A steel service centre needs plate taken off a stack and laid on the infeed beside it, without a crane driver. An integrator is fitting the line to that site and wants a multi-axis gantry handling robot for it; other sites will have shorter rows. The plate is hot-rolled and scaly, and can only be gripped from above. A stop or a power cut must never drop it.

The maker tests the machine on its own stands. The integrator then sets it 500 mm higher on site steelwork, which can support it at points up to 5 m apart and leaves the plate's path free. The site gives 400 V three-phase, battery-backed 220 V DC and air at 6 bar. Control cabinets and fence are the integrator's.

The maker builds special machines. It cuts, forms, welds, machines and assembles in house, and has suppliers for castings, forgings, mouldings, heat treatment, windings, coatings and motion parts.

| Need | Target or limit |
|---|---|
| Machines a year | 4 |
| Largest plate | 12 × 2.5 m, 20 mm thick |
| Payload | 5,000 kg |
| Sag between grips, along the plate | 10 mm at most |
| Sideways transfer | at least 2,700 mm |
| Lift | at least 900 mm on the stands, 1,350 mm on site |
| Rate | 40 plates an hour, two shifts |
| Plate surface off its expected height | up to 50 mm |
| Grip | at least twice the load, as EN 13155 asks |
| Space | 6.0 × 15.5 m, 7.0 m high on site |
| Mass | 22 t at most |
| Power | 42 kW at most |
| Protection | IP54 |
| Price without cabinets | €450,000 at most |

## Design

**What a 12 m plate asks for**

The largest plate weighs 12 × 2.5 × 0.02 × 7,850 = 4,710 kg. Sag and load set the number of grips. Four grips 4 m apart, under the plate's ends, let it sag about 19 mm. Set 3.3 m apart they would keep the limit, but need heads rated at 1,250 kg with the load shared evenly, and more without. Five grips 3 m apart reach the ends with about 6 mm of sag. I take five heads, each rated at 1,000 kg.

At 40 plates an hour a cycle has 90 s. It holds four lifts and two transfers.

**Five units or one bridge**

One bridge over the row would carry five rams, heads and loads, about 110 kN over 12 m. To keep its sag to 12 mm it needs a second moment of about 9.8 × 10⁸ mm⁴, a section some 500 mm deep. It can be built, but every machine then needs a 12 m weldment with machined seats, and a shorter row needs a new bridge.

I choose five like units at 3,000 mm pitch, synchronised by their servo drives. Twenty sets a year allow jigs and small batches, which serves the price, and the integrator can order fewer units. Each unit has two 5,100 mm beams, a carriage across them, a ram and a gripping head.

**Magnets on chains**

Vacuum cups at 0.06 MPa need 19.6 kN / 0.06 = 327,000 mm² a head for twice the load. That fits, but scale leaks, and a power cut starts a clock. An electromagnet on the battery-backed supply holds on as long as the battery lasts.

The magnet is 800 × 1,100 × 115 mm. Its three cores have 90,000 mm² of pole face and its shell 74,400 mm². About 0.56 T in the cores gives 25 kN. That breakaway force is an estimate, to be tested.

A rigid head would need the plate exactly level. Four chains let the magnet tilt, and they go slack when it lands early. I allow 60 mm of slack, and the eye bolts are free to rise as far through the ram's foot if links bunch up. The price is some sway.

**Beams and track**

Carriage, ram, magnet and load are estimated at 1,140 + 800 + 440 + 1,000 = 3,380 kg, or 33 kN, half on each beam. The beam is 260 mm square tube with a 6 mm wall. Over 4,920 mm without a middle support, 16.6 kN at mid-span bends it about 3 mm at 40 MPa. The followers run some 27 mm outside the beam's outer face, which also bends its wall; that stress, and the fatigue of the pad's welds over two shifts, are still to be worked out.

Profile rails on both beams would have to be parallel within hundredths over 4.8 m, 1,360 mm apart. Flat rails with cam followers cost less and forgive more. Six upper followers carry the carriage and four lower ones hold it down. Four side followers grip the front rail only, so the rear side floats.

If only the four corners carry, each follower takes 8.3 kN on 26 mm of rail, a line pressure of about 570 MPa. The rail is therefore 42CrMo4, bought quenched and tempered so that no later heat bends it. Scrapers clear scale ahead of the rollers.

**Travel drive**

Acceleration at 0.5 m/s² takes 1.7 kN, and rolling and seals perhaps 0.7 kN. A 6.4 N m motor through 30:1 gives 6.4 × 30 × 0.94 / 0.05 = 3.6 kN at the pinion, at about 520 mm/s. The rack lies 665 mm off centre, so full rated force twists the carriage with 2.4 kN m. The side followers, 1,030 mm apart, take that with 2.3 kN.

The motor stands upright, and the gearbox lifts out through the deck with its pinion. The 12 N m brake gives 7.2 kN, or 2.1 m/s². It stops the carriage in 64 mm plus about 35 mm for delay; the switch trips 110 mm before the buffers. The rotor's inertia can add 10 mm, which leaves next to nothing, so the delay has to be confirmed or the flags set further in.

**A ram that weighs nothing**

A rope hoist is cheap, but five ropes stretch differently and guide nothing. The height limit allows a one-piece ram, so I need no telescope. It is a 250 × 400 mm tube of 6 mm plate, folded in two halves so that its windows are cut flat. Emergency braking pulls the hanging load with about 3 kN, 2,090 mm below the lower guides at full site stroke. That is 9 MPa.

Ram, magnet and load weigh 22 kN. A bare rack drive needs 22 × 0.155 = 3.4 kW all the way up. Two 160 mm air cylinders, before and behind the ram, pull with 37,700 mm² × 0.25 MPa = 9.4 kN at the top and 14.3 kN at the bottom of the stand stroke. At steady speed the drive then sees about 12.6 kN, or 2.0 kW. The cylinders breathe into a 100 litre receiver.

The 4.4 kW motor through 70:1 gives 24 kN at 155 mm/s. With the air gone it needs an estimated 22 kN before friction, and 23.9 kN with heads rated at 1,200 kg, so motor and ratio must be sized again for that rating. Its brake holds 43 × 70 / 0.07 = 43 kN. At the drive's 40 kN peak the pinion loads the gearbox bearings with 43 kN. They are rated for 50 kN, which the supplier has to confirm at the pinion's middle, 85 mm from the flange.

That peak acts 180 mm to the left of the ram's centre and 240 mm behind it. The two levels of ball blocks, 555 mm apart, answer these tilts with 13 kN along the travel and 17 kN along the row, shared by four blocks at each level. The teeth also push the ram sideways with 40 × tan 20° = 15 kN, which both levels share.

**Plate, bar and bare seats**

At twenty sets a year patterns for castings would not pay back. Nearly everything is laser-cut plate, sawn bar or tube, welded. Weldments are stress-relieved, and only then are their seats milled or ground. Pads carry 5 mm of stock for that. Shims of 0.5 to 1.5 mm fit the guide plates to each ram. Mating dowel holes are reamed through both pieces.

Motors, gearboxes, racks, guides, followers, cylinders, chains and windings are bought.

**Cables over a rising ram**

One energy chain lies behind the rear beam. A second loops from a fixed post to the ram's cap. Its bend rises only half as far as the ram, so the moving run shortens as the ram climbs. With a 150 mm radius the bend still clears its bracket by 35 mm at the top of the range. The magnet cable, 12 mm thick, then runs down inside the ram.

**Building and servicing**

Posts and beams come first, then rails, rack and stops. The carriage is set on, and its roller blocks are pushed onto the rails. Ram and housing are joined on the floor, pinned, and lowered through the deck as one tower. Cylinders, lift drive, magnet and cables follow. For service the same pin holds the ram. The stop bar and one limit flag move up 500 mm for the site stroke.

**Check against the brief**

- Payload: five heads at 1,000 kg make 5,000 kg; met only when the load is shared evenly.
- Largest plate: missed at the heads' rating. On level heads the second and fourth carry 1.143 × 1,178 = 1,350 kg each. Raising the end heads to even this out would bend the plate past the sag limit. The units must stand 2,500 mm apart and the heads be rated at 1,200 kg: at the full 5,000 kg the second and fourth then carry 1.006 × 1,042 = 1,048 kg each, and the plate's stiffness adds some 22 kg for each millimetre that one of them runs high. A metre of plate then hangs at each end, only some 460 mm stay free between neighbouring units, and how level the heads must run, and whether ram, beams and lift drive bear the higher rating, is to be worked out.
- Sag: met with level heads, about 6 mm.
- Grip: 2.5 times 1,000 kg by estimate, to be tested. Missed for the largest plate, with 1.9 times 1,350 kg; its ends also cover only half of the end magnets. At the closer pitch the plate covers the end magnets fully, but the estimate is only 25 / 11.8 = 2.1 times the higher rating, so the test has to show that it is enough.
- Holding in a stop: the brakes close and the magnets stay on the battery. Braking adds to the load on the magnets, so their hold in a stop is to be tested. The battery runs down in a long power cut, so all five units must be able to carry the plate on to the stack or the infeed and set it down on battery power before it does. What that draws and how long the battery must last have to be worked out with the integrator, whose cabinets may need a converter for it.
- Transfer: met, 3,000 mm.
- Lift: met, 1,000 mm and 1,500 mm.
- Rate: met; 4 × 1,500 / 155 + 2 × 3,000 / 520 = 50 s, leaving 40 s for ramps and gripping. Wear over two shifts is to be tested.
- Height error: met, with 60 mm of slack in the chains.
- Space: met; about 5.34 × 14.04 m, and 5.97 m high on site with the pistons at their caps.
- Mass: met; budgeted at 17 t, while the links add up to 19.5 t.
- Power: motors and magnets add up to 42.5 kW. Met only if the control never runs lift and travel at full power together, which gives 32.5 kW plus the drives' losses; the integrator has to agree to build that lock into the control.
- IP54: motors, boxes and sockets are rated IP65 or better; the ratings of the stop buttons and of the limit and pressure switches are still to be confirmed. The racks run open.
- Price: not costed, so not shown; suppliers' prices and shop hours have to be added up before release. Repeated units, flat rails and weldments serve it.
- Four a year: this suits jigs and welding.

Other weak spots: the stands' posts pass only pieces under 1,200 mm along the row, so full plates wait for the site, where their test has to be agreed with the integrator. Peak drive torques exceed the gearboxes' 450 and 1,800 N m, so their short-time ratings need confirming. With the pistons at their caps the lift chain's bend clears its bracket by only 3 mm; the chain needs one more link, not yet drawn, which raises the bend by 31 mm.

Not yet in the model that follows, and all needed before it is released:

- the closer spacing of the units
- the higher rating of the heads
- one more link in each lift chain
- carrying the plate on and lowering it without mains power

design.py (build123d, millimetres) builds the pieces and their assembly, and ends with product, the parts list, where each made piece names the folder of its shop programs. Its other words: bodies: what moves as one, the first standing still; joins: how the copies of a body hold; joints: a tree, each at 0 in the pose drawn; stops: copies that meet at the end of a range; couples: gears, screws, belts and cables; cables: drawn only; order: each copy with the way it comes from, and how far; show: about six seconds of the product at work; stands: false if it is held, hung or bolted down; mounted: what a wall, door or bench holds; yearly: how many are made in a year; spec: the ratings, loads, sizes and flows of such a product; drives: what moves each axis; tools: tool points with their payload; tolerances: datums, sizes and fits that matter, by piece. Part 1 of 4:

FILE: design.py
"""Five-tower gantry robot that lifts steel plate with magnets.

Each of the five like units has two track beams, a carriage that travels on them, a ram that lifts through the
carriage, and a magnet on four chains. x runs along the beams, y along the row, z up.
"""
from math import acos, cos, degrees, pi, radians, sin, sqrt, tan

from build123d import *


# ---------------------------------------------------------------- layout and axes
UNITS, PITCH = 5, 3000
CARRIAGE_X = -450  # where the carriages stand, from the middle of the beams
TRAVEL_FROM, TRAVEL_TO = -1400, 1600
LIFT_DOWN, LIFT_UP = 470, 530  # on these posts the lift ends with the magnet on the floor
SITE_DROP = 500  # on taller columns the stop bar and its flag are set so much higher, for a stroke of 1500
TRIP, TRAVEL_OVERRUN, LIFT_OVERRUN = 5, 115, 25  # past each end of a range the limit switch trips; then the buffers touch
FLOAT = 60  # what the hangers give when the magnet lands
PAYLOAD_KG = 1000  # a head
SEAT_STOCK = 5  # milled off pads and poles when their weldment has been stress-relieved

# ---------------------------------------------------------------- posts and ties
POST, POST_WALL, POST_X = 160, 5, 2460
POST_FOOT, POST_FOOT_T, ANCHOR_PITCH, ANCHOR_HOLE = (420, 250), 20, (330, 170), 28  # for M24 anchors
POST_GUSSET = (120, 220, 8)  # foot, height, thickness
POST_CAP, POST_BOLTS = (360, 390, 15), (300, 330)
TIE, TIE_WALL, TIE_GAUGE, TIE_END = 80, 6, 45, 28  # angle between neighbouring beams
TUBE_CAP_T = 4

# ---------------------------------------------------------------- track beams
BEAM_L, BEAM, BEAM_WALL, BEAM_Z, GAUGE = 5100, 260, 6, 1540, 1360
BEAM_Y, BEAM_TOP, BEAM_CAP_T, VENT = GAUGE / 2, BEAM_Z + BEAM, 8, 12
SLEEVE_D, SLEEVE_WALL, SLEEVE_X, SLEEVE_DROP = 80, 5, 660, 120  # lifting holes
BEAM_HOLE, BEAM_HOLE_X, BEAM_HOLE_DROP = 16, 710, 32  # in the outer face
SHOE_T, MID_SHOE_L, END_SHOE_FROM = 15, 500, 2050
BEAM_GUSSET, BEAM_GUSSET_X = (60, 170, 10), (240, 2060, 2530)
POST_TOP = BEAM_Z - SHOE_T - POST_CAP[2]
PAD_W, PAD_T, PAD_LENGTHS = 40, 20, 2  # the long pads are laid in lengths that the mill can take
RAIL_L, RAIL_W, RAIL_T, RAIL_OVERHANG = 4800, 90, 30, 40
RAIL_SCREW_PITCH, RAIL_SCREWS = 300, 16
RAIL_Z, RAIL_EDGE = BEAM_TOP + PAD_T, BEAM_Y + BEAM / 2 + RAIL_OVERHANG
PAD_Y = RAIL_EDGE - RAIL_W + PAD_W / 2
STOP_Y, STOP_BASE, STOP_FACE, STOP_GUSSET = BEAM_Y, (140, 110, 20), (90, 217, 20), (110, 212, 15)
STOP_PAD, STOP_SCREW_X, STOP_SCREW_Y = (200, 130, 25), 50, 35  # the pad spreads a crash over the beam's wall
STOP_Z = BEAM_TOP + STOP_PAD[2]
BUFFER, BUFFER_STUD, BUFFER_Z = 63, 18, 2025
TRAVEL_FLAG, LIFT_FLAG, FLAG_SCREW_PITCH = (170, 30, 35), (100, 30, 35), 60  # seen by the limit switches
STOP_BOX, STOP_BOX_SCREW_PITCH, STOP_BOX_GLAND, BUTTON_L = (72, 72, 55), 88, 18, 25  # on both ends of the rear beam

# ---------------------------------------------------------------- carriage
SOLE_Z, SOLE_T, SOLE_L, SOLE_IN, SOLE_NOTCH_Y, SOLE_OUT = 1940, 20, 1410, 505, 760, 910
SOLE_SEAT, SOLE_WINDOW, SOLE_WINDOW_AT = 3, (500, 180), (-100, 675)  # the welder reaches in through the window
SOLE_CLAMPS = [(x, y) for x in (-420, 220) for y in (560, 800)]  # for screws that hold a sole on the mill
SOLE_TOP, DECK_Z, DECK_T, DECK_W = SOLE_Z + SOLE_T, 2235, 15, 940
END_Y, END_T, END_HOLE, END_HOLE_X, END_HOLE_Z = 830, 15, 65, 535, 2045
WALL_T, WALL_H, WEB_Y = 10, DECK_Z - DECK_T - SOLE_TOP, 520
WEB_HOLE, WEB_HOLE_PITCH = 150, 290
RIB, RIB_X = (55, DECK_Z - SOLE_TOP, 10), 288
DECK_WINDOW = (640, 980)  # passes the foot of the ram
STRIKER_D, STRIKER_X = 70, 560  # its face is flush with the notch in the sole
BLOCK_T, BLOCK_GAP, BLOCK_R, BLOCK_SCREW_PITCH = 50, 3, 12, 80
BLOCK_Y, BLOCK_Z = RAIL_EDGE + BLOCK_GAP, SOLE_Z + SOLE_SEAT
INNER_BLOCK_Y = RAIL_EDGE - RAIL_W - BLOCK_GAP  # behind the front rail
END_BLOCK, MID_BLOCK, SIDE_BLOCK, SIDE_BLOCK_SCREW_PITCH = (130, 208), (116, 99), (78, 86), 46  # length, height
ROLLER_X, SIDE_ROLLER_X, NUT_RECESS = 620, 515, (52, 20)
ROLLER = dict(d=72, width=29, race=38, stud=24, stud_l=49, plain=24, eccentric=(28, 22, 1))  # cam follower NUKRE 72; its collar: diameter, length, throw
SIDE_ROLLER = dict(d=52, width=24, race=28, stud=20, stud_l=41, plain=20)  # cam follower NUKR 52
COLLAR, ROLLER_PLAY = 1, 0.2
UPPER_ROLLER_Z = RAIL_Z + RAIL_T + ROLLER["d"] / 2
LOWER_ROLLER_Z = RAIL_Z - ROLLER["d"] / 2 - ROLLER_PLAY
SIDE_ROLLER_Y = RAIL_EDGE + SIDE_ROLLER["d"] / 2
SCRAPER, SCRAPER_Z, SCRAPER_GAP = (90, 115, 3), 1800, 1  # on the outer end of each end block
SCRAPER_SCREW_Z = (1830, 1890)

# ---------------------------------------------------------------- drives: z = 0 at the gearbox flange, +z toward the motor
TRAVEL = dict(  # gearbox size 155, motor with a 130 flange
    module=4, teeth=25, face=40, ratio=30, round=True, size=160, motor_size=160, gear_l=230, pilot=120, pilot_l=15, circle=140, screw=10,
    shaft=40, hub=64, reach=100, washer=54, key=(12, 8, 56), motor_l=200, brake_l=60, encoder_l=38, encoder=160,
    motor_pilot=110, motor_circle=145, motor_screw=8, motor_flange=14, motor_shaft=22, motor_shaft_l=58, motor_key=8, rotor=72)
LIFT = dict(  # gearbox size 220 with a splined shaft DIN 5480, motor with a 180 flange
    module=5, teeth=28, face=50, ratio=70, round=False, size=220, motor_size=180, gear_l=290, pilot=180, pilot_l=20, circle=250, screw=16,
    shaft=70, hub=95, reach=110, washer=85, spline=(2, 34), motor_l=200, brake_l=65, encoder_l=45, encoder=130,
    motor_pilot=114.3, motor_circle=200, motor_screw=12, motor_flange=18, motor_shaft=35, motor_shaft_l=79, motor_key=10, rotor=110)
BACKLASH, WASHER_T, RUNNING = 0.3, 10, 0.05
SOCKET_D, SOCKET_L, SOCKET_X = 26, 30, 40
TRAVEL_R, LIFT_R = (d["module"] * d["teeth"] / 2 for d in (TRAVEL, LIFT))
TRAVEL_X, TRAVEL_Y, DRIVE_HOLE = 370, -615, 170
KEY_HOLE = 22  # in the deck, over each screw that sets the backlash
FLANGE_D, FLANGE_T, FLANGE_H, FLANGE_BOSS, FLANGE_RECESS, FLANGE_CIRCLE = 236, 20, 38, 180, (164, 18), 210
TRAVEL_Z = SOLE_Z - FLANGE_RECESS[1]
TRAVEL_RACK = dict(module=4, teeth=280, width=40, back=35, hole=14, screw=8, first=94, dowels=[])
LIFT_RACK = dict(module=5, teeth=128, width=50, back=44, hole=18, screw=12, first=86, dowels=[4, 12])  # dowels stand after so many screws
RACK_SCREW_PITCH, RACK_DOWEL = 40 * pi, (12, 60)
LIFT_X, LIFT_Z = -250, 2420
MOTOR_PLATE_X, MOTOR_PLATE_H, MOTOR_PLATE_T, MOTOR_PLATE_SCREWS = (-130, 430), 280, 25, ((135, 400), 90)  # from the lift axis
DOWEL, DOWEL_L, MOTOR_PLATE_DOWELS = 16, 40, [(135, 40), (400, -50)]  # two take the rack's force

# ---------------------------------------------------------------- ram
RAM_X, RAM_Y, RAM_WALL, RAM_BEND, RAM_Z, RAM_TOP = 250, 400, 6, 14, 1165, 4570
WINDOW, WINDOW_R, WINDOW_Z = 130, 10, 1303
FOOT, FOOT_WINDOW, HANGER_PLATE_WINDOW, FOOT_BOLTS = (620, 840, 25), (190, 330), (300, 700), (550, 740)
FOOT_GUSSET, FOOT_GUSSET_X, FOOT_GUSSET_Y = (170, 205, 15), 90, 165
PLUG_T, CAP, CAP_SCREWS, CAP_BUFFER_X = 20, (500, 460, 20), (160, 140), 215
LIFTING_THREAD = 24  # in the cap, for the eye bolt by which a crane carries the tower
CAP_Z = RAM_TOP + PLUG_T
CABLE_HOLE, CABLE_HOLE_AT, GLAND = 40, (35, -145), (25, 12, 36)  # gland: thread, its length, height
GUIDE_Y, GUIDE_Z, GUIDE_PAD = 130, 1450, (55, 15)
GUIDE_L, GUIDE_W, GUIDE_H = RAM_TOP - GUIDE_Z, 45, 38  # profile rail, size 45
GUIDE_SCREW_PITCH, GUIDE_SCREWS = 105, 30
GUIDE_PAD_L = GUIDE_SCREW_PITCH * GUIDE_SCREWS / PAD_LENGTHS
SLIDER, SLIDER_SCREWS, SLIDER_Z = (139, 120, 60), (80, 100), (2120, 2675)  # flanged ball block, size 45
RACK_BAR, RACK_BAR_X = (90, 15), -170
ARM, ARM_WALL, ARM_L, ARM_ACCESS = 120, 8, 940, (80, 32)  # runs through the ram and takes both piston rods
STOP_BAR, STOP_BAR_R, STOP_LUG = (650, 40, 70), 3, (34, 50, 8)  # runs through the ram, between the cylinders
WINDOW_PLAY = 1  # of arm and stop bar in the ram's walls
LOCK_BLOCK, LOCK_Y, LOCK_PIN, LOCK_THREAD, LOCK_STROKE = (100, 30, 70), -35, 16, 24, 20  # pins the ram for assembly and service

# ---------------------------------------------------------------- guide housing and cylinders
SEAT_X = RAM_X / 2 + GUIDE_PAD[1] + SLIDER[2]
HOUSING_X, HOUSING_Y, HOUSING_T, HOUSING_Z, HOUSING_SLOT = SEAT_X + 6, 280, 20, 1850, 150
GUSSET_SLOT = (210, 60)  # passes the gussets of the ram's foot
BUFFER_PAD = (100, 70, 20)  # on the walls and under the base
BLOCK_PLATE, BLOCK_PLATE_SCREW_Z = (616, 200, 20), 60
SHIM_L, SHIM_T = 180, 1  # chosen from 0.5 to 1.5 to suit the welded ram
WALL_SEAT_X = SEAT_X - SHIM_T
HOUSING_TOP, SEAT_H, SEAT_RELIEF = SLIDER_Z[1] + BLOCK_PLATE[1] / 2, BLOCK_PLATE[1] + 4, 10
BASE, BASE_BOLT_X, BASE_BOLT_Y = (770, 1050, 15), 355, (110, 450)
BASE_TOP = DECK_Z + BASE[2]
BASE_DOWEL, BASE_DOWELS = (12, 30), [(BASE_BOLT_X, 0), (-BASE_BOLT_X, 40)]
SIDE, PINION_WINDOW = (580, 320, 10), (160, 168, 200)  # window: height, x of its edge, y of its edge
HOUSING_GUSSET, HOUSING_GUSSET_Y = (110, 315, 12), (-265, 185)
CYLINDER_Y, BORE, ROD, ROD_THREAD, STROKE = 420, 160, 40, 36, 2100  # ISO 15552
CYLINDER_E, CYLINDER_TG, CYLINDER_HEAD, CYLINDER_TOP, NOSE = 180, 140, 60, 4570, (65, 30)
MF1, MF1_BOLTS = (280, 180, 20), (230, 115)  # front flange MF1
SEAT_W, SEAT_T = 148, 22
ROD_THREAD_L, ROD_REACH = 90, 80  # drawn in, the rod's shoulder stands this far out of the cylinder's head
CUSHION_SCREW = (22, 8)  # its recess in the head
CYLINDER_Z = BASE_TOP + SEAT_T
BARREL_Z = CYLINDER_Z + MF1[2] + CYLINDER_HEAD
ARM_TOP, ARM_BUFFER_Y = DECK_Z - BUFFER_PAD[2] - BUFFER - LIFT_OVERRUN - LIFT_UP, 342  # the arm reaches a little below the beams
STOP_BAR_Z, WALL_Y = HOUSING_TOP + BUFFER_PAD[2] + BUFFER + LIFT_OVERRUN + LIFT_DOWN, HOUSING_Y + HOUSING_T / 2
ROD_NUT, ROD_HOLE, ROD_CUSHION = (55, 18), 44, (60, 3)  # the rod can tilt and shift in the arm
ROD_LOCK_NUT = (55, 36)  # DIN 985, under each ball washer
BALL_WASHER = dict(d=68, bore=37, seat_bore=42, seat_h=14, h=20, r=50)  # DIN 6319 C in D, for M36; h is that of the pair
LIFT_MOUNT_Y = HOUSING_Y + HOUSING_T + MOTOR_PLATE_T

# ---------------------------------------------------------------- magnet and hangers
MAGNET, MAGNET_Z, SHELL_T, YOKE_T = (800, 1100, 115), 470, 20, 25
MAGNET_TOP, YOKE_Z = MAGNET_Z + MAGNET[2], MAGNET_Z + MAGNET[2] - YOKE_T
ROOM = (MAGNET[0] - 2 * SHELL_T, MAGNET[1] - 2 * SHELL_T)
CORE, CORE_PITCH = (500, 60, YOKE_Z - MAGNET_Z), 350
GUARD_T, GUARD_RECESS, GUARD_GAP = 4, 8, 0.2
COIL, COIL_R, MICA_T, MICA_PLAY, MICA_LIP = (740, 330, 62), 130, 3, 0.5, 2
COIL_WINDOW = tuple(size + 2 * (MICA_PLAY + MICA_T) for size in CORE[:2])
SPACER_D, SPACERS = 20, (400, 220)  # keep room for the leads between coil and yoke
HANGERS, LINK_WIRE, LINK_PITCH, LINK_WIDTH, LINKS = (420, 560), 13, 39, 18, 9
EYE_BORE, EYE_WIRE, RING_BASE, M24_NUT = 40, 16, (84, 20), 21.5
RING_Z = MAGNET_TOP + RING_BASE[1] + 24
EYE_Z = RING_Z + EYE_BORE + LINKS * LINK_PITCH
MAGNET_PLUG_AT, MAGNET_PLUG = (-40, 75), (56, 75)
PLUG_FLANGE, PLUG_SCREWS, PLUG_INSERT, PLUG_POCKET = (76, 76, 6), (60, 60), 6, 50  # the pocket takes the leads' joints and slack

# ---------------------------------------------------------------- cable ways
MAST, MAST_WALL, MAST_X, MAST_Y, MAST_TOP = 100, 6, 200, -640, 4050
MAST_FOOT, MAST_FOOT_X, MAST_SCREWS, MAST_GUSSET = (180, 210, 15), -15, (140, 160), (48, 270, 10)
TROUGH, TROUGH_Z, TROUGH_HOLE, SHEET_T, SHEET_BEND = (132, 76), 2520, 8, 3, 3
CHAIN_H, CHAIN_PITCH, CHAIN_BAND, CHAIN_BAR, CHAIN_END, CHAIN_NEST = 55, 62.5, 8, (32, 6), 60, 14
LIFT_CHAIN = dict(r=150, width=100, laid=26, moving=6, fixed=24, inside=True)  # runs in links
TRAVEL_CHAIN = dict(r=175, width=160, laid=2, moving=10, fixed=53, inside=True)
LIFT_CHAIN_Y = MAST_Y + MAST / 2 + SHEET_T + CHAIN_NEST + CHAIN_H / 2 + LIFT_CHAIN["r"]  # centre of the bend
LIFT_CHAIN_Z, TRAVEL_CHAIN_X, TRAVEL_CHAIN_Y = 5000, -1100, 1025
TRAVEL_CHAIN_END_X = 1150  # where its fixed run ends in the tray
TRAVEL_CHAIN_Z = SOLE_TOP + CHAIN_H / 2 - TRAVEL_CHAIN["r"]
CHAIN_BRACKET, CHAIN_BRACKET_BEND, CHAIN_BRACKET_SCREWS = (130, 90, 120, 6), 8, (70, 100)  # width, height, foot, thickness
TRAY, TRAY_L, TRAY_JOINT = (200, 55), 1900, -320  # two like lengths
TRAY_Z = TRAVEL_CHAIN_Z - TRAVEL_CHAIN["r"] - CHAIN_H / 2 - CHAIN_NEST - SHEET_T
TRAY_ARM, TRAY_ARM_L, TRAY_ARM_X = (40, 4), 315, (TRAY_JOINT - 1580, TRAY_JOINT, TRAY_JOINT + 1600)
EAR = (150, 1115)  # carries the end of the travel chain
CONNECTOR, CONNECTOR_X, CONNECTOR_SCREWS, ENTRY_FRAME, STOP_ENTRY_Z = (120, 160, 90), 1450, (150, 140), 8, 74
BOX, BOX_AT, BOX_WALL, BOX_ENTRY_Z, BOX_ENTRY_PITCH = (160, 200, 90), (330, 700), 3, 45, 26
RECEIVER, RECEIVER_WALL, RECEIVER_END_R, RECEIVER_Z, RECEIVER_AT = (300, 1520), 3, 100, 40, (90, 680)  # 100 litres, behind the tower
RECEIVER_FOOT, RECEIVER_SCREWS, RECEIVER_SKIRT = (290, 290, 6), (240, 240), (260, 85)
PORT, PORT_PITCH, PORT_L, PORT_BOSS, PORT_BORE = 21, 1.814, 12, (32, 8), 14  # G1/2
DRAIN_D, DRAIN_Z = 27, 24  # the pipe from the receiver's sump to the dump valve
PORTS = {"Hose fitting": [(-45, 180), (-45, 260)], "Dump valve": [(90, DRAIN_Z)], "Air regulator": [(90, 380)], "Pressure switch": [(90, 560)]}  # bearing, height
FITTING_L, REGULATOR, REGULATOR_NECK, PRESSURE_SWITCH_L, HOSE = 30, 60, 20, 90, 22
DUCT, DUCT_X, DUCT_L = (72, 28, 3), 430, 600
SWITCH_D, SWITCH_L, SWITCH_GAP, TRAVEL_SWITCH_X, TRAVEL_SWITCH_Y, LIFT_SWITCH_Y = 30, 62, 8, 505, 600, 50  # the gap is set by its thread
SWITCH_BRACKET, SWITCH_ACCESS = (80, 5, 60), 48  # tube, wall, length
SWITCH_Z = SOLE_Z - SWITCH_BRACKET[0] + SWITCH_BRACKET[1]
TRAY_EARTH, DECK_EARTHS, CAP_EARTH, YOKE_EARTH = (1240, 82), [(270, 812), (60, -620)], (220, -70), (60, 75)
LUG = (12, 1, 26, 7)  # ring, thickness, reach, barrel
CLIP_AT, CLIP_OFFSET, MAGNET_CABLE = (-40, -390), 20, 12  # holds the magnet's cable on the ram foot

# ---------------------------------------------------------------- fasteners
COARSE = {4: 0.7, 5: 0.8, 6: 1, 8: 1.25, 10: 1.5, 12: 1.75, 16: 2, 20: 2.5, 24: 3}
CLEAR = {4: 4.5, 5: 5.5, 6: 6.6, 8: 9, 10: 11, 12: 13.5, 16: 17.5, 20: 22, 24: 26}
CAP_HEAD = {4: (7, 3), 5: (8.5, 4), 6: (10, 5), 8: (13, 6), 10: (16, 8), 12: (18, 10), 16: (24, 14)}  # head, socket
COUNTERBORE = {8: (15, 9), 12: (20, 13), 16: (26, 17)}
HEXAGON = {10: (16, 6.4), 20: (30, 12.5)}  # across flats, head
SUNK = 2.24  # head of a countersunk screw over its thread, ISO 10642

UP = (Align.CENTER, Align.CENTER, Align.MIN)
DOWN = (Align.CENTER, Align.CENTER, Align.MAX)
CORNER = (Align.MIN, Align.MIN)
STANDING = (Align.CENTER, Align.MIN)


# ================================================================ features that many pieces share
def grid(x, y):
    return [(i * x / 2, j * y / 2) for i in (-1, 1) for j in (-1, 1)]


def row(pitch, count):
    return [(k - (count - 1) / 2) * pitch for k in range(count)]


def square_on(circle):
    return grid(circle / sqrt(2), circle / sqrt(2))


def at(point, way):
    """A place whose z points this way."""
    return Location(Plane(origin=point, z_dir=way))


def holes(points, d):
    """Holes straight through a plate that lies in XY."""
    with Locations(*points):
        Cylinder(d / 2, 2 * BEAM_L, mode=Mode.SUBTRACT)


def sunk_holes(points, top, screw):
    holes(points, CLEAR[screw])
    with Locations(*[(x, y, top) for x, y in points]):
        Cone(CLEAR[screw] / 2, SUNK * screw / 2, (SUNK * screw - CLEAR[screw]) / 2, align=DOWN, mode=Mode.SUBTRACT)


def counterbored_holes(points, top, screw, size=None, bore=None):
    d, depth = size or COUNTERBORE[screw]
    holes(points, bore or CLEAR[screw])
    with Locations(*[(x, y, top) for x, y in points]):
        Cylinder(d / 2, depth, align=DOWN, mode=Mode.SUBTRACT)


def blind_threads(places, d, depth, pitch=None):
    """Tapped holes down -z of each place, drilled three pitches deeper."""
    pitch = pitch or COARSE[d]
    core, floor = round(d - pitch + 0.001, 1) / 2, depth + 3 * pitch
    with Locations(*places):
        Cylinder(d / 2, depth, align=DOWN, mode=Mode.SUBTRACT)
        Cylinder(core, floor, align=DOWN, mode=Mode.SUBTRACT)
        with Locations((0, 0, -floor)):
            Cone(0, core, core / tan(radians(59)), align=DOWN, mode=Mode.SUBTRACT)


def rounds(*steps, mode=Mode.ADD):
    """Cylinders on the z axis: (diameter, from, to)."""
    for d, z0, z1 in steps:
        with Locations((0, 0, z0)):
            Cylinder(d / 2, z1 - z0, align=UP, mode=mode)


def plate(x, y, t, r=5):
    with BuildSketch() as outline:
        RectangleRounded(x, y, r) if r else Rectangle(x, y)
    extrude(outline.sketch, amount=t)


def square_tube(size, wall, length):
    with BuildSketch() as section:
        RectangleRounded(size, size, 2 * wall)
        RectangleRounded(size - 2 * wall, size - 2 * wall, wall, mode=Mode.SUBTRACT)
    extrude(section.sketch, amount=length)


def tube_cap(size, wall):
    """Closes a square tube; half the wall is left round it for the weld."""
    with BuildPart() as part:
        plate(size - wall, size - wall, TUBE_CAP_T, 1.5 * wall)
    return part.part


def folded_channel(width, leg, t, bend, length):
    """A U along z: its back lies on y = 0, its legs point to +y."""
    with BuildSketch() as section:
        RectangleRounded(width, 2 * leg, bend + t, align=STANDING)
        with Locations((0, t)):
            RectangleRounded(width - 2 * t, 2 * leg, bend, align=STANDING, mode=Mode.SUBTRACT)
        Rectangle(width, leg, align=STANDING, mode=Mode.INTERSECT)
    extrude(section.sketch, amount=length)


def gusset(foot, height, t, land=12, snipe=10):
    """Its square corner lies at the origin, sniped to clear the weld beneath it."""
    with BuildPart() as part:
        with BuildSketch(Plane.XY.offset(-t / 2)):
            Polygon((snipe, 0), (foot, 0), (foot, land), (land, height), (0, height), (0, snipe), align=None)
        extrude(amount=t)
    return part.part


def rack_length(rack):
    return rack["teeth"] * pi * rack["module"]


def rack_holes(rack):
    """Along the rack from its middle."""
    return row(RACK_SCREW_PITCH, round(rack_length(rack) / RACK_SCREW_PITCH))


def rack_dowels(rack):
    """Along the rack from its middle."""
    return [k * RACK_SCREW_PITCH - rack_length(rack) / 2 for k in rack["dowels"]]


def on_rack(rack, xs):
    """These spots on the line of its screws, from the rack's first end."""
    return [(rack_length(rack) / 2 + x, rack["hole"] - rack["back"]) for x in xs]


def seat_bar(length, width, t, front, back):
    """A flat bar along x, its screws on y = 0. The seat is milled from its edge at y = front to a shoulder at y = -back."""
    with Locations((0, front)):
        Box(length, width, t + SEAT_STOCK, align=(Align.CENTER, Align.MAX, Align.MIN))
    with Locations((0, -back, t)):
        Box(length, width, SEAT_STOCK, align=(Align.CENTER, Align.MIN, Align.MIN), mode=Mode.SUBTRACT)


def chain_screws(chain):
    return row(chain["width"] - 40, 2)


# ================================================================ posts and ties
def make_post():
    with BuildPart() as part:
        square_tube(POST, POST_WALL, POST_TOP - POST_FOOT_T)
    return part.part


def make_post_foot():
    with BuildPart() as part:
        plate(*POST_FOOT, POST_FOOT_T, 20)
        holes(grid(*ANCHOR_PITCH), ANCHOR_HOLE)
        holes([(0, 0)], POST - 40)  # vents the post and takes the grout
    return part.part


def make_post_gusset():
    return gusset(*POST_GUSSET)


def make_post_cap():
    with BuildPart() as part:
        plate(*POST_CAP)
        holes(grid(*POST_BOLTS), CLEAR[20])
        holes([(0, 0)], POST - 40)
    return part.part


def tie(span):
    """An angle between two bolts that stand this far apart along y."""
    with BuildPart() as part:
        with BuildSketch(Plane.ZX):
            Rectangle(TIE, TIE_WALL, align=CORNER)
            Rectangle(TIE_WALL, TIE, align=CORNER)
        extrude(amount=span / 2 + TIE_END, both=True)
        holes([(TIE_GAUGE, y) for y in row(span, 2)], CLEAR[20])
    return part.part


def make_gauge_tie():
    return tie(GAUGE - POST_BOLTS[1])


def make_row_tie():
    return tie(PITCH - GAUGE - POST_BOLTS[1])


# ================================================================ track beams
def make_track_beam():
    with BuildPart() as part:
        with BuildSketch(Plane.YZ):
            RectangleRounded(BEAM, BEAM, 2 * BEAM_WALL)
            RectangleRounded(BEAM - 2 * BEAM_WALL, BEAM - 2 * BEAM_WALL, BEAM_WALL, mode=Mode.SUBTRACT)
        extrude(amount=BEAM_L / 2 - BEAM_CAP_T, both=True)
        with BuildSketch(Plane.XZ):
            with Locations(*[(x, BEAM / 2 - SLEEVE_DROP) for x in (-SLEEVE_X, SLEEVE_X)]):
                Circle(SLEEVE_D / 2)
        extrude(amount=BEAM, both=True, mode=Mode.SUBTRACT)
        with Locations(*[at((x, -BEAM / 2, BEAM / 2 - BEAM_HOLE_DROP), (0, -1, 0)) for x in (-BEAM_HOLE_X, BEAM_HOLE_X)]):
            Cylinder(BEAM_HOLE / 2, BEAM_WALL, align=DOWN, mode=Mode.SUBTRACT)
    return part.part


STOP_BOX_FEET = [(x, 0) for x in row(STOP_BOX_SCREW_PITCH, 2)]


def make_beam_cap():
    with BuildPart() as part:
        plate(BEAM - BEAM_WALL, BEAM - BEAM_WALL, BEAM_CAP_T, 1.5 * BEAM_WALL)
        holes([(0, 0)], VENT)
        holes(STOP_BOX_FEET, 5)
    return part.part


def make_lifting_sleeve():
    with BuildPart() as part:
        Cylinder(SLEEVE_D / 2, BEAM)
        Hole(SLEEVE_D / 2 - SLEEVE_WALL)
    return part.part


def make_middle_shoe():
    with BuildPart() as part:
        plate(MID_SHOE_L, POST_CAP[1], SHOE_T)
        holes(grid(*POST_BOLTS), CLEAR[20])
    return part.part


def make_end_shoe():
    """Its origin lies over the post; +x is outward."""
    with BuildPart() as part:
        with BuildSketch():
            with Locations((END_SHOE_FROM - POST_X, 0)):
                RectangleRounded(POST_X + POST_CAP[0] / 2 - END_SHOE_FROM, POST_CAP[1], 5, align=(Align.MIN, Align.CENTER))
        extrude(amount=SHOE_T)
        holes(grid(*POST_BOLTS), CLEAR[20])
    return part.part


def make_beam_gusset():
    return gusset(*BEAM_GUSSET, land=8)


def make_rail_pad():
    with BuildPart() as part:
        Box(RAIL_L / PAD_LENGTHS, PAD_W, PAD_T, align=UP)
        holes([(x, 0) for x in row(RAIL_SCREW_PITCH, RAIL_SCREWS // PAD_LENGTHS)], 12)
    return part.part


def make_track_rail():
    """Its origin lies on the line of its screws; the running edge is at -y."""
    with BuildPart() as part:
        with Locations((0, PAD_W / 2)):
            Box(RAIL_L, RAIL_W, RAIL_T, align=(Align.CENTER, Align.MAX, Align.MIN))
        sunk_holes([(x, 0) for x in row(RAIL_SCREW_PITCH, RAIL_SCREWS)], RAIL_T, 12)
    return part.part


RACK_PAD_PITCH = rack_length(TRAVEL_RACK) / PAD_LENGTHS


def make_rack_pad():
    with BuildPart() as part:
        seat_bar(int(RACK_PAD_PITCH), PAD_W, PAD_T, PAD_W / 2, TRAVEL_RACK["hole"])
        holes([(x - RACK_PAD_PITCH / 2, 0) for x in rack_holes(TRAVEL_RACK) if x > 0], TRAVEL_RACK["screw"])
    return part.part


STOP_SCREWS = [(STOP_SCREW_X - STOP_BASE[0] / 2, y) for y in (-STOP_SCREW_Y, STOP_SCREW_Y)]


def make_stop_pad():
    with BuildPart() as part:
        plate(*STOP_PAD)
        holes(STOP_SCREWS, 16)
    return part.part


def make_stop_base():
    with BuildPart() as part:
        plate(*STOP_BASE)
        holes(STOP_SCREWS, CLEAR[16])
    return part.part


def make_stop_face():
    with BuildPart() as part:
        with BuildSketch() as outline:
            Rectangle(*STOP_FACE[:2], align=STANDING)
            fillet(outline.vertices().group_by(Axis.Y)[-1], 10)
        extrude(amount=STOP_FACE[2])
        holes([(0, BUFFER_Z - STOP_Z - STOP_BASE[2])], 12)
    return part.part


def make_stop_gusset():
    return gusset(*STOP_GUSSET)


def make_travel_flag():
    with BuildPart() as part:
        Box(*TRAVEL_FLAG, align=UP)
    return part.part


def make_tray_arm():
    with BuildPart() as part:
        square_tube(*TRAY_ARM, TRAY_ARM_L)
    return part.part


def make_tray_arm_cap():
    return tube_cap(*TRAY_ARM)


TRAVEL_CHAIN_FIXED_X = TRAVEL_CHAIN_END_X - CHAIN_END / 2
CONNECTOR_FEET = [(CONNECTOR_X + x, y) for x, y in grid(*CONNECTOR_SCREWS)[::3]]
TRAY_SCREWS = [(TRAVEL_CHAIN_FIXED_X, y) for y in chain_screws(TRAVEL_CHAIN)] + CONNECTOR_FEET
TRAY_HOLES = [*TRAY_SCREWS, TRAY_EARTH]


def make_chain_tray():
    """Along z from its left end; its x is the machine's y. In the left length the screw holes only drain it."""
    with BuildPart() as part:
        folded_channel(*TRAY, SHEET_T, SHEET_BEND, TRAY_L)
        with BuildSketch(Plane.XZ):
            with Locations(*[(y, x - TRAY_JOINT) for x, y in TRAY_HOLES]):
                Circle(CLEAR[6] / 2)
        extrude(amount=-SHEET_T, mode=Mode.SUBTRACT)
    return part.part


# ================================================================ carriage
REAR_BLOCK_SCREWS = [(x + dx, BLOCK_Y + BLOCK_T / 2) for x in row(ROLLER_X, 3) for dx in row(BLOCK_SCREW_PITCH, 2)]
FRONT_BLOCK_SCREWS = ([(x, -y) for x, y in REAR_BLOCK_SCREWS]
                      + [(x + dx, -y) for x in (-SIDE_ROLLER_X, SIDE_ROLLER_X) for dx in row(SIDE_BLOCK_SCREW_PITCH, 2) for y in (BLOCK_Y + BLOCK_T / 2, INNER_BLOCK_Y - BLOCK_T / 2)])
EAR_X = TRAVEL_CHAIN_X + TRAVEL_CHAIN["moving"] * CHAIN_PITCH - CHAIN_END / 2 - CARRIAGE_X
FLANGE_SCREWS = [(TRAVEL_X + x, TRAVEL_Y + y) for x, y in square_on(FLANGE_CIRCLE)]
BASE_BOLTS = [(i * BASE_BOLT_X, j * y) for i in (-1, 1) for j in (-1, 1) for y in BASE_BOLT_Y]
MAST_BOLTS = [(MAST_X + MAST_FOOT_X + x, MAST_Y + y) for x, y in grid(*MAST_SCREWS)]
BOX_FEET = [(0, y) for y in row(BOX[1] - 40, 2)]
RECEIVER_BOLTS = [(RECEIVER_AT[0] + x, RECEIVER_AT[1] + y) for x, y in grid(*RECEIVER_SCREWS)]


def sole_body(side):
    """The plate over one beam, about the middle of the carriage. Its notches pass the end stops.
    The seat of the roller blocks, with a shoulder for them, is milled when the carriage has been stress-relieved."""
    corner = STRIKER_X - DECK_W / 2 - 25
    half = [(STRIKER_X - corner, SOLE_IN), (STRIKER_X, SOLE_IN + corner), (STRIKER_X, SOLE_NOTCH_Y), (SOLE_L / 2, SOLE_NOTCH_Y), (SOLE_L / 2, SOLE_OUT)]
    with BuildSketch() as outline:
        Polygon(*[(side * x, side * y) for x, y in half + [(-x, y) for x, y in half[::-1]]], align=None)
        if side > 0:
            with Locations((EAR_X, SOLE_OUT)):
                Rectangle(EAR[0], EAR[1] - SOLE_OUT, align=STANDING)
        fillet(outline.vertices(), 10)
        with Locations((SOLE_WINDOW_AT[0], side * SOLE_WINDOW_AT[1])):
            RectangleRounded(*SOLE_WINDOW, 40, mode=Mode.SUBTRACT)
    extrude(outline.sketch, amount=SOLE_T)
    holes([(x, side * y) for x, y in SOLE_CLAMPS], CLEAR[6])
    with Locations((0, side * (BLOCK_Y + EAR[1]) / 2)):
        Box(SOLE_L, EAR[1] - BLOCK_Y, SOLE_SEAT, align=UP, mode=Mode.SUBTRACT)


def make_front_sole():
    with BuildPart() as part:
        sole_body(-1)
        holes(FRONT_BLOCK_SCREWS, CLEAR[16])
        holes([(TRAVEL_X, TRAVEL_Y)], DRIVE_HOLE)
        holes(FLANGE_SCREWS, CLEAR[12])
    return part.part


def make_rear_sole():
    with BuildPart() as part:
        sole_body(1)
        holes(REAR_BLOCK_SCREWS, CLEAR[16])
        holes([(TRAVEL_SWITCH_X, TRAVEL_SWITCH_Y)], SWITCH_ACCESS)
        holes([(EAR_X, TRAVEL_CHAIN_Y + y) for y in chain_screws(TRAVEL_CHAIN)], 6)
    return part.part


def make_end_plate():
    height, tip, land = DECK_Z - SOLE_TOP, SOLE_L / 2 - 5, 10
    with BuildPart() as part:
        with BuildSketch():
            Polygon((-tip, 0), (tip, 0), (tip, land), (DECK_W / 2, height), (-DECK_W / 2, height), (-tip, land), align=None)
        extrude(amount=END_T)
        holes([(x, END_HOLE_Z - SOLE_TOP) for x in (-END_HOLE_X, END_HOLE_X)], END_HOLE)
    return part.part


def make_carriage_wall():
    with BuildPart() as part:
        Box(2 * END_Y, WALL_H, WALL_T, align=(Align.CENTER, Align.MIN, Align.MIN))
    return part.part


def make_carriage_web():
    with BuildPart() as part:
        Box(DECK_W - 2 * WALL_T, WALL_H, WALL_T, align=(Align.CENTER, Align.MIN, Align.MIN))
        holes([(x, WALL_H / 2) for x in row(WEB_HOLE_PITCH, 3)], WEB_HOLE)
    return part.part


def make_carriage_rib():
    return gusset(*RIB, land=15)


def make_deck():
    with BuildPart() as part:
        with BuildSketch():
            Rectangle(DECK_W, 2 * END_Y)
            RectangleRounded(*DECK_WINDOW, 10, mode=Mode.SUBTRACT)
        extrude(amount=DECK_T)
        holes([(TRAVEL_X, TRAVEL_Y)], DRIVE_HOLE)
        holes(FLANGE_SCREWS, KEY_HOLE)
        holes(DECK_EARTHS, 6)
        holes(BASE_BOLTS + MAST_BOLTS + RECEIVER_BOLTS, 12)
        holes(BASE_DOWELS, BASE_DOWEL[0])
        holes([(BOX_AT[0] + x, BOX_AT[1] + y) for x, y in BOX_FEET], 6)
    return part.part


def make_striker():
    with BuildPart() as part:
        Cylinder(STRIKER_D / 2, STRIKER_X - DECK_W / 2, align=UP)
    return part.part


def make_switch_bracket():
    """Hangs under the sole with its +y up; the switch goes in through the wide hole."""
    size, wall, length = SWITCH_BRACKET
    with BuildPart() as part:
        square_tube(size, wall, length)
        for d, side in ((SWITCH_ACCESS, 1), (SWITCH_D, -1)):
            with Locations(at((0, side * size / 2, length / 2), (0, side, 0))):
                Cylinder(d / 2, wall, align=DOWN, mode=Mode.SUBTRACT)
    return part.part


def make_cable_duct():
    with BuildPart() as part:
        folded_channel(*DUCT, SHEET_BEND, DUCT_L)
    return part.part


def block_body(size, screw_pitch):
    """Its top lies on y = 0, tapped for two screws through the sole; z points away from the rail."""
    with BuildSketch() as outline:
        Rectangle(*size, align=(Align.CENTER, Align.MAX))
        fillet(outline.vertices().group_by(Axis.Y)[0], BLOCK_R)
    extrude(outline.sketch, amount=BLOCK_T)
    blind_threads([at((x, 0, BLOCK_T / 2), (0, 1, 0)) for x in row(screw_pitch, 2)], 16, 32)


def roller_seats(*heights):
    """Bored for the eccentric collars of the cam followers, with a recess for each nut."""
    counterbored_holes([(0, z - BLOCK_Z) for z in heights], BLOCK_T, ROLLER["stud"], NUT_RECESS, ROLLER["eccentric"][0])


def make_end_roller_block():
    with BuildPart() as part:
        block_body(END_BLOCK, BLOCK_SCREW_PITCH)
        roller_seats(UPPER_ROLLER_Z, LOWER_ROLLER_Z)
        blind_threads([at((i * END_BLOCK[0] / 2, z - BLOCK_Z, BLOCK_T / 2), (i, 0, 0)) for i in (-1, 1) for z in SCRAPER_SCREW_Z], 6, 12)
    return part.part


def make_middle_roller_block():
    with BuildPart() as part:
        block_body(MID_BLOCK, BLOCK_SCREW_PITCH)
        roller_seats(UPPER_ROLLER_Z)
    return part.part


def make_side_roller_block():
    """Four of them grip the front rail, beside the rack; the carriage floats on the rear rail. The outer two stand against the sole's shoulder,
    and the play of their screws sets the inner two. The stud's shank sits in the reamed mouth of its thread."""
    with BuildPart() as part:
        block_body(SIDE_BLOCK, SIDE_BLOCK_SCREW_PITCH)
        blind_threads([at((0, -SIDE_BLOCK[1], SIDE_ROLLER_Y - BLOCK_Y), (0, -1, 0))], SIDE_ROLLER["stud"], SIDE_ROLLER["stud_l"] + 4, 1.5)
    return part.part


def make_rail_scraper():
    """Sweeps scale off the rail ahead of the rollers. Its screws lie on x = 0, the rail toward +x."""
    width, height, t = SCRAPER
    with BuildPart() as part:
        with BuildSketch() as outline:
            with Locations((-BLOCK_T / 2, 0)):
                Rectangle(width, height, align=CORNER)
            with Locations((BLOCK_T / 2 + BLOCK_GAP - SCRAPER_GAP, 0)):
                Rectangle(width, RAIL_Z + RAIL_T + SCRAPER_GAP - SCRAPER_Z, align=CORNER, mode=Mode.SUBTRACT)
            fillet(outline.vertices(), SCRAPER_GAP)
        extrude(amount=t / 2, both=True)
        holes([(0, z - SCRAPER_Z) for z in SCRAPER_SCREW_Z], CLEAR[6])
    return part.part


# ================================================================ pieces of the drives that the maker makes
TRAVEL_GEARBOX_SCREWS = [(TRAVEL["circle"] / 2 * cos(k * pi / 2), TRAVEL["circle"] / 2 * sin(k * pi / 2)) for k in range(4)]
LIFT_GEARBOX_SCREWS, LIFT_GEARBOX_SCREW_Z = square_on(LIFT["circle"]), COUNTERBORE[LIFT["screw"]][1] - MOTOR_PLATE_T
MOTOR_PLATE_BOLTS = [(x, j * MOTOR_PLATE_SCREWS[1]) for x in MOTOR_PLATE_SCREWS[0] for j in (-1, 1)]
MOTOR_PLATE_CLAMPS = [(x, j * (MOTOR_PLATE_H / 2 - 20)) for x in (MOTOR_PLATE_X[0] + 20, MOTOR_PLATE_X[1] / 2) for j in (-1, 1)]
FLANGE_PROFILE = [  # radius, z; the top lies on z = 0
    (TRAVEL["pilot"] / 2, 2 - FLANGE_H), (TRAVEL["pilot"] / 2 + 2, -FLANGE_H), (FLANGE_BOSS / 2 - 3, -FLANGE_H), (FLANGE_BOSS / 2, 3 - FLANGE_H), (FLANGE_BOSS / 2, -FLANGE_T),
    (FLANGE_D / 2, -FLANGE_T), (FLANGE_D / 2, 0), (FLANGE_RECESS[0] / 2, 0), (FLANGE_RECESS[0] / 2, -FLANGE_RECESS[1]),
    (TRAVEL["pilot"] / 2 + 1, -FLANGE_RECESS[1]), (TRAVEL["pilot"] / 2, -FLANGE_RECESS[1] - 1)]


def make_drive_flange():
    """Carries the travel gearbox from under the sole; the play of its screws sets the backlash.
    A flat spanner undoes the gearbox, which then lifts out through the deck with its pinion."""
    with BuildPart() as part:
        with BuildSketch(Plane.XZ):
            Polygon(*FLANGE_PROFILE, align=None)
        revolve(axis=Axis.Z)
        holes(TRAVEL_GEARBOX_SCREWS, CLEAR[TRAVEL["screw"]])
        holes(square_on(FLANGE_CIRCLE), 12)
    return part.part


def make_motor_plate():
    """Its origin lies on the lift gearbox's axis; the gearbox bears on z = 0, the housing on the other face."""
    with BuildPart() as part:
        with BuildSketch(Plane.XY.offset(-MOTOR_PLATE_T)):
            with Locations((MOTOR_PLATE_X[0], 0)):
                RectangleRounded(MOTOR_PLATE_X[1] - MOTOR_PLATE_X[0], MOTOR_PLATE_H, 15, align=(Align.MIN, Align.CENTER))
        extrude(amount=MOTOR_PLATE_T)
        holes([(0, 0)], LIFT["pilot"])
        with Locations((0, 0, 0)):
            Cone(LIFT["pilot"] / 2, LIFT["pilot"] / 2 + 1, 1, align=DOWN, mode=Mode.SUBTRACT)
        holes(MOTOR_PLATE_BOLTS, CLEAR[16])
        holes(MOTOR_PLATE_DOWELS, DOWEL)
        holes(MOTOR_PLATE_CLAMPS, CLEAR[6])  # for screws that hold it on the mill
        counterbored_holes(LIFT_GEARBOX_SCREWS, LIFT_GEARBOX_SCREW_Z, LIFT["screw"])
    return part.part


def pinion_washer(drive):
    with BuildPart() as part:
        Cylinder(drive["washer"] / 2, WASHER_T, align=UP)
        sunk_holes([(0, 0)], WASHER_T, 12)
    return part.part


def make_travel_pinion_washer():
    return pinion_washer(TRAVEL)


def make_lift_pinion_washer():
    return pinion_washer(LIFT)


# ================================================================ guide housing
def housing_wall_outline():
    """x across, y the height above the floor less HOUSING_Z."""
    with BuildSketch() as outline:
        Rectangle(2 * HOUSING_X, HOUSING_TOP - HOUSING_Z, align=STANDING)
        with Locations(*[(i * (WALL_SEAT_X + 10), z - HOUSING_Z) for i in (-1, 1) for z in SLIDER_Z]):
            Rectangle(20, SEAT_H, mode=Mode.SUBTRACT)  # seats of the block plates
            with Locations(*[(0, y) for y in row(SEAT_H - SEAT_RELIEF, 2)]):
                Rectangle(26, SEAT_RELIEF, mode=Mode.SUBTRACT)  # lets the grinding wheel run out
        RectangleRounded(HOUSING_SLOT, 2 * (DECK_Z - BUFFER_PAD[2] - HOUSING_Z), 20, mode=Mode.SUBTRACT)  # passes the rod arm
        RectangleRounded(GUSSET_SLOT[0], 2 * GUSSET_SLOT[1], 10, mode=Mode.SUBTRACT)
    return outline.sketch


def seat_threads():
    blind_threads([at((i * WALL_SEAT_X, z + j * BLOCK_PLATE_SCREW_Z - HOUSING_Z, HOUSING_T / 2), (i, 0, 0)) for i in (-1, 1) for z in SLIDER_Z for j in (-1, 1)], 10, 25)


def make_front_wall():
    with BuildPart() as part:
        extrude(housing_wall_outline(), amount=HOUSING_T)
        seat_threads()
    return part.part


def make_rear_wall():
    with BuildPart() as part:
        extrude(housing_wall_outline(), amount=HOUSING_T)
        with BuildSketch():
            with Locations((-PINION_WINDOW[1], LIFT_Z - HOUSING_Z)):
                RectangleRounded(100, PINION_WINDOW[0], 20, align=(Align.MAX, Align.CENTER))
        extrude(amount=HOUSING_T, mode=Mode.SUBTRACT)
        holes([(LIFT_X + x, LIFT_Z - HOUSING_Z + y) for x, y in MOTOR_PLATE_BOLTS], 16)
        holes([(LIFT_X + x, LIFT_Z - HOUSING_Z - y) for x, y in MOTOR_PLATE_DOWELS], DOWEL)
        seat_threads()
    return part.part


def make_left_wall():
    with BuildPart() as part:
        with BuildSketch():
            Rectangle(*SIDE[:2], align=STANDING)
            with Locations((PINION_WINDOW[2], LIFT_Z - BASE_TOP)):
                RectangleRounded(200, PINION_WINDOW[0], 10, align=(Align.MIN, Align.CENTER), mode=Mode.SUBTRACT)
        extrude(amount=SIDE[2])
    return part.part


def make_right_wall():
    with BuildPart() as part:
        Box(*SIDE, align=(Align.CENTER, Align.MIN, Align.MIN))
        holes([(LIFT_SWITCH_Y, LIFT_Z - BASE_TOP)], SWITCH_D)
    return part.part


def make_housing_base():
    with BuildPart() as part:
        with BuildSketch():
            RectangleRounded(*BASE[:2], 20)
            Rectangle(2 * HOUSING_X + 0.2, 2 * (HOUSING_Y + HOUSING_T) + 0.2, mode=Mode.SUBTRACT)
        extrude(amount=BASE[2])
        holes(BASE_BOLTS, CLEAR[12])
        holes(BASE_DOWELS, BASE_DOWEL[0])
        holes([(0, -CYLINDER_Y), (0, CYLINDER_Y)], NOSE[0] + 5)
    return part.part


def make_housing_gusset():
    return gusset(*HOUSING_GUSSET, land=20)


def make_buffer_pad():
    with BuildPart() as part:
        plate(*BUFFER_PAD)
    return part.part

def make_cylinder_seat():
    """Faced and bored for the cylinder's nose on the weldment, square to the seats of the block plates."""
    with BuildPart() as part:
        plate(MF1[0], SEAT_W, SEAT_T)
        holes([(0, 0)], NOSE[0])
        with Locations((0, 0, SEAT_T)):
            Cone(NOSE[0] / 2, NOSE[0] / 2 + 1, 1, align=DOWN, mode=Mode.SUBTRACT)
        holes(grid(*MF1_BOLTS), 16)
    return part.part


SLIDER_BOLTS = [(j * GUIDE_Y + y, z) for j in (-1, 1) for z, y in grid(*SLIDER_SCREWS)]
BLOCK_PLATE_BOLTS = grid(2 * WALL_Y, 2 * BLOCK_PLATE_SCREW_Z)


def make_block_plate():
    with BuildPart() as part:
        plate(*BLOCK_PLATE)
        holes(SLIDER_BOLTS, CLEAR[12])
        holes(BLOCK_PLATE_BOLTS, CLEAR[10])
    return part.part


def make_lock_plate():
    """The upper right block plate, tapped for the locking plunger"""
    with BuildPart() as part:
        add(make_block_plate())
        holes([(LOCK_Y, 0)], LOCK_THREAD)
    return part.part


def make_seat_shim():
    with BuildPart() as part:
        plate(HOUSING_T, SHIM_L, SHIM_T, 2)
        holes([(0, y) for y in row(2 * BLOCK_PLATE_SCREW_Z, 2)], CLEAR[10])
    return part.part


# ================================================================ ram
GUIDE_HOLES = [GUIDE_L - (k + 0.5) * GUIDE_SCREW_PITCH for k in range(GUIDE_SCREWS)]
LIFT_FLAG_Z = [LIFT_Z - LIFT_UP - TRIP - LIFT_FLAG[0] / 2, LIFT_Z + LIFT_DOWN + TRIP + LIFT_FLAG[0] / 2]
STOP_LUG_Z = STOP_BAR_Z + STOP_BAR[2] + STOP_LUG[1] / 2
CHAIN_BRACKET_Y = LIFT_CHAIN_Y + LIFT_CHAIN["r"] - CHAIN_H / 2 - CHAIN_BRACKET[3]
CHAIN_BRACKET_X = MAST_X - 15
CHAIN_BRACKET_BOLTS = [(CHAIN_BRACKET_X + x, CHAIN_BRACKET_Y + CHAIN_BRACKET_SCREWS[1]) for x in row(CHAIN_BRACKET_SCREWS[0], 2)]


def ram_windows():
    """x across, y up from the ram's lower end. Rod arm and stop bar bear on the upper edges of theirs."""
    with BuildSketch() as windows:
        with Locations((0, WINDOW_Z - RAM_Z)):
            RectangleRounded(WINDOW, WINDOW, WINDOW_R)
        with Locations((0, ARM_TOP - RAM_Z)):
            RectangleRounded(ARM + WINDOW_PLAY, ARM + WINDOW_PLAY, 2 * ARM_WALL, align=(Align.CENTER, Align.MAX))
        with Locations(*[(0, STOP_BAR_Z + STOP_BAR[2] + more - RAM_Z) for more in (0, SITE_DROP)]):
            RectangleRounded(STOP_BAR[1] + WINDOW_PLAY, STOP_BAR[2] + WINDOW_PLAY, STOP_BAR_R, align=(Align.CENTER, Align.MAX))
    return windows.sketch


def make_ram_half():
    """Two folded channels, welded leg to leg, make the tube; the windows are cut in the flat"""
    flag_screws = [z + dz for z in (*LIFT_FLAG_Z, LIFT_FLAG_Z[1] + SITE_DROP) for dz in row(FLAG_SCREW_PITCH, 2)]
    with BuildPart() as part:
        folded_channel(RAM_X, RAM_Y / 2, RAM_WALL, RAM_BEND, RAM_TOP - RAM_Z)
        extrude(Plane.XZ * ram_windows(), amount=RAM_WALL, dir=(0, 1, 0), mode=Mode.SUBTRACT)
        with Locations(*[at((0, 0, STOP_LUG_Z + more - RAM_Z), (0, -1, 0)) for more in (0, SITE_DROP)]):
            Cylinder(5, RAM_WALL, align=DOWN, mode=Mode.SUBTRACT)
        with Locations(*[at((-RAM_X / 2, RAM_Y / 2 - LIFT_SWITCH_Y, z - RAM_Z), (-1, 0, 0)) for z in flag_screws]):
            Cylinder(4, RAM_WALL, align=DOWN, mode=Mode.SUBTRACT)
    return part.part


def make_guide_pad():
    width, t = GUIDE_PAD
    with BuildPart() as part:
        seat_bar(GUIDE_PAD_L, width, t, width / 2, GUIDE_W / 2)
        holes([(x, 0) for x in row(GUIDE_SCREW_PITCH, GUIDE_SCREWS // PAD_LENGTHS)], 12)
    return part.part


def make_rack_bar():
    with BuildPart() as part:
        seat_bar(round(rack_length(LIFT_RACK)), *RACK_BAR, LIFT_X + LIFT_R + LIFT_RACK["back"] - LIFT_RACK["hole"] - RACK_BAR_X, LIFT_RACK["hole"])
        holes([(x, 0) for x in rack_holes(LIFT_RACK)], LIFT_RACK["screw"])
        holes([(x, 0) for x in rack_dowels(LIFT_RACK)], RACK_DOWEL[0])
    return part.part


def make_rod_arm():
    """Along z, with its top at +y. The pulls of the two rods balance in it, and bend no wall of the ram."""
    with BuildPart() as part:
        square_tube(ARM, ARM_WALL, ARM_L)
        for y, d, side in ((CYLINDER_Y, ROD_HOLE, 1), (ARM_BUFFER_Y, 12, 1), (CYLINDER_Y, ARM_ACCESS[0], -1), (ARM_BUFFER_Y, ARM_ACCESS[1], -1)):  # the lower holes pass nuts and socket
            with Locations(*[at((0, side * ARM / 2, ARM_L / 2 + z), (0, side, 0)) for z in (-y, y)]):
                Cylinder(d / 2, ARM_WALL, align=DOWN, mode=Mode.SUBTRACT)
    return part.part


def make_rod_arm_cap():
    return tube_cap(ARM, ARM_WALL)


def make_stop_bar():
    """Ends the way down: the buffers under it land on the housing's walls."""
    with BuildPart() as part:
        with BuildSketch(Plane.YZ):
            RectangleRounded(*STOP_BAR[1:], STOP_BAR_R, align=STANDING)
        extrude(amount=STOP_BAR[0] / 2, both=True)
        blind_threads([at((x, 0, 0), (0, 0, -1)) for x in (-WALL_Y, WALL_Y)], 12, BUFFER_STUD + 4)
    return part.part


def make_stop_bar_lug():
    with BuildPart() as part:
        plate(*STOP_LUG, 0)
        holes([(0, 0)], CLEAR[10])
    return part.part


FLAG_SCREWS = [(x, 0) for x in row(FLAG_SCREW_PITCH, 2)]


def make_lift_flag():
    with BuildPart() as part:
        Box(*LIFT_FLAG, align=UP)
        sunk_holes(FLAG_SCREWS, LIFT_FLAG[2], 8)
    return part.part


def make_lock_block():
    with BuildPart() as part:
        Box(*LOCK_BLOCK, align=UP)
        holes([(0, 0)], LOCK_PIN + 2)
    return part.part


def make_ram_foot():
    with BuildPart() as part:
        with BuildSketch():
            RectangleRounded(*FOOT[:2], 10)
            RectangleRounded(*FOOT_WINDOW, 30, mode=Mode.SUBTRACT)
        extrude(amount=FOOT[2])
        holes(grid(*HANGERS), CLEAR[24])
        holes(grid(*FOOT_BOLTS), CLEAR[16])
        holes([CLIP_AT], 6)
    return part.part


def make_hanger_plate():
    with BuildPart() as part:
        with BuildSketch():
            RectangleRounded(*FOOT[:2], 10)
            RectangleRounded(*HANGER_PLATE_WINDOW, 50, mode=Mode.SUBTRACT)
        extrude(amount=FOOT[2])
        holes(grid(*HANGERS), CLEAR[24])
        holes(grid(*FOOT_BOLTS), 16)
    return part.part


def make_foot_gusset():
    return gusset(*FOOT_GUSSET)


def make_ram_plug():
    with BuildPart() as part:
        plate(RAM_X - RAM_WALL, RAM_Y - RAM_WALL, PLUG_T, RAM_BEND + RAM_WALL / 2)
        holes(grid(*CAP_SCREWS), 16)
        holes([CABLE_HOLE_AT, (0, 0)], CABLE_HOLE)
    return part.part


def make_ram_cap():
    with BuildPart() as part:
        plate(*CAP, 15)
        holes(grid(*CAP_SCREWS), CLEAR[16])
        holes([CABLE_HOLE_AT], GLAND[0])
        holes([(0, 0)], LIFTING_THREAD)
        holes([CAP_EARTH], 6)
        holes([(-CAP_BUFFER_X, 0), (CAP_BUFFER_X, 0)], 12)
        holes(CHAIN_BRACKET_BOLTS, 10)
    return part.part


LIFT_CHAIN_MOVING_Z = LIFT_CHAIN_Z - LIFT_CHAIN["moving"] * CHAIN_PITCH + CHAIN_END / 2
LIFT_CHAIN_FIXED_Z = MAST_TOP - LIFT_CHAIN["fixed"] * CHAIN_PITCH + CHAIN_END / 2


def make_chain_bracket():
    """Its heel lies on the x axis; the foot points to +y. The upright stands inside the loop, and ends below the bend with the ram fully up."""
    width, height, foot, t = CHAIN_BRACKET
    with BuildPart() as part:
        with BuildSketch(Plane.YZ):
            RectangleRounded(2 * foot, 2 * height, CHAIN_BRACKET_BEND + t, align=CORNER)
            with Locations((t, t)):
                RectangleRounded(2 * foot, 2 * height, CHAIN_BRACKET_BEND, align=CORNER, mode=Mode.SUBTRACT)
            Rectangle(foot, height, align=CORNER, mode=Mode.INTERSECT)
        extrude(amount=width / 2, both=True)
        holes([(x, CHAIN_BRACKET_SCREWS[1]) for x in row(CHAIN_BRACKET_SCREWS[0], 2)], CLEAR[10])
        with Locations(*[at((MAST_X - CHAIN_BRACKET_X + x, 0, LIFT_CHAIN_MOVING_Z - CAP_Z - CAP[2]), (0, -1, 0)) for x in chain_screws(LIFT_CHAIN)]):
            Cylinder(3, t, align=DOWN, mode=Mode.SUBTRACT)
    return part.part


# ================================================================ cable post
MAST_Z = DECK_Z + MAST_FOOT[2]


def make_cable_post():
    with BuildPart() as part:
        square_tube(MAST, MAST_WALL, MAST_TOP - MAST_Z)
        with Locations(*[at((x, MAST / 2, LIFT_CHAIN_FIXED_Z - MAST_Z), (0, 1, 0)) for x in chain_screws(LIFT_CHAIN)]):
            Cylinder(3, MAST_WALL, align=DOWN, mode=Mode.SUBTRACT)
    return part.part


def make_cable_post_cap():
    return tube_cap(MAST, MAST_WALL)


def make_cable_post_foot():
    with BuildPart() as part:
        plate(*MAST_FOOT, 10)
        holes(grid(*MAST_SCREWS), CLEAR[12])
    return part.part


def make_cable_post_gusset():
    return gusset(*MAST_GUSSET, land=8)


def make_chain_trough():
    with BuildPart() as part:
        folded_channel(*TROUGH, SHEET_T, SHEET_BEND, MAST_TOP - TROUGH_Z)
        with Locations(*[at((x, SHEET_T, LIFT_CHAIN_FIXED_Z - TROUGH_Z), (0, 1, 0)) for x in chain_screws(LIFT_CHAIN)]):
            Cylinder(TROUGH_HOLE / 2, SHEET_T, align=DOWN, mode=Mode.SUBTRACT)
    return part.part


# ================================================================ magnet
CORE_Y = row(CORE_PITCH, 3)
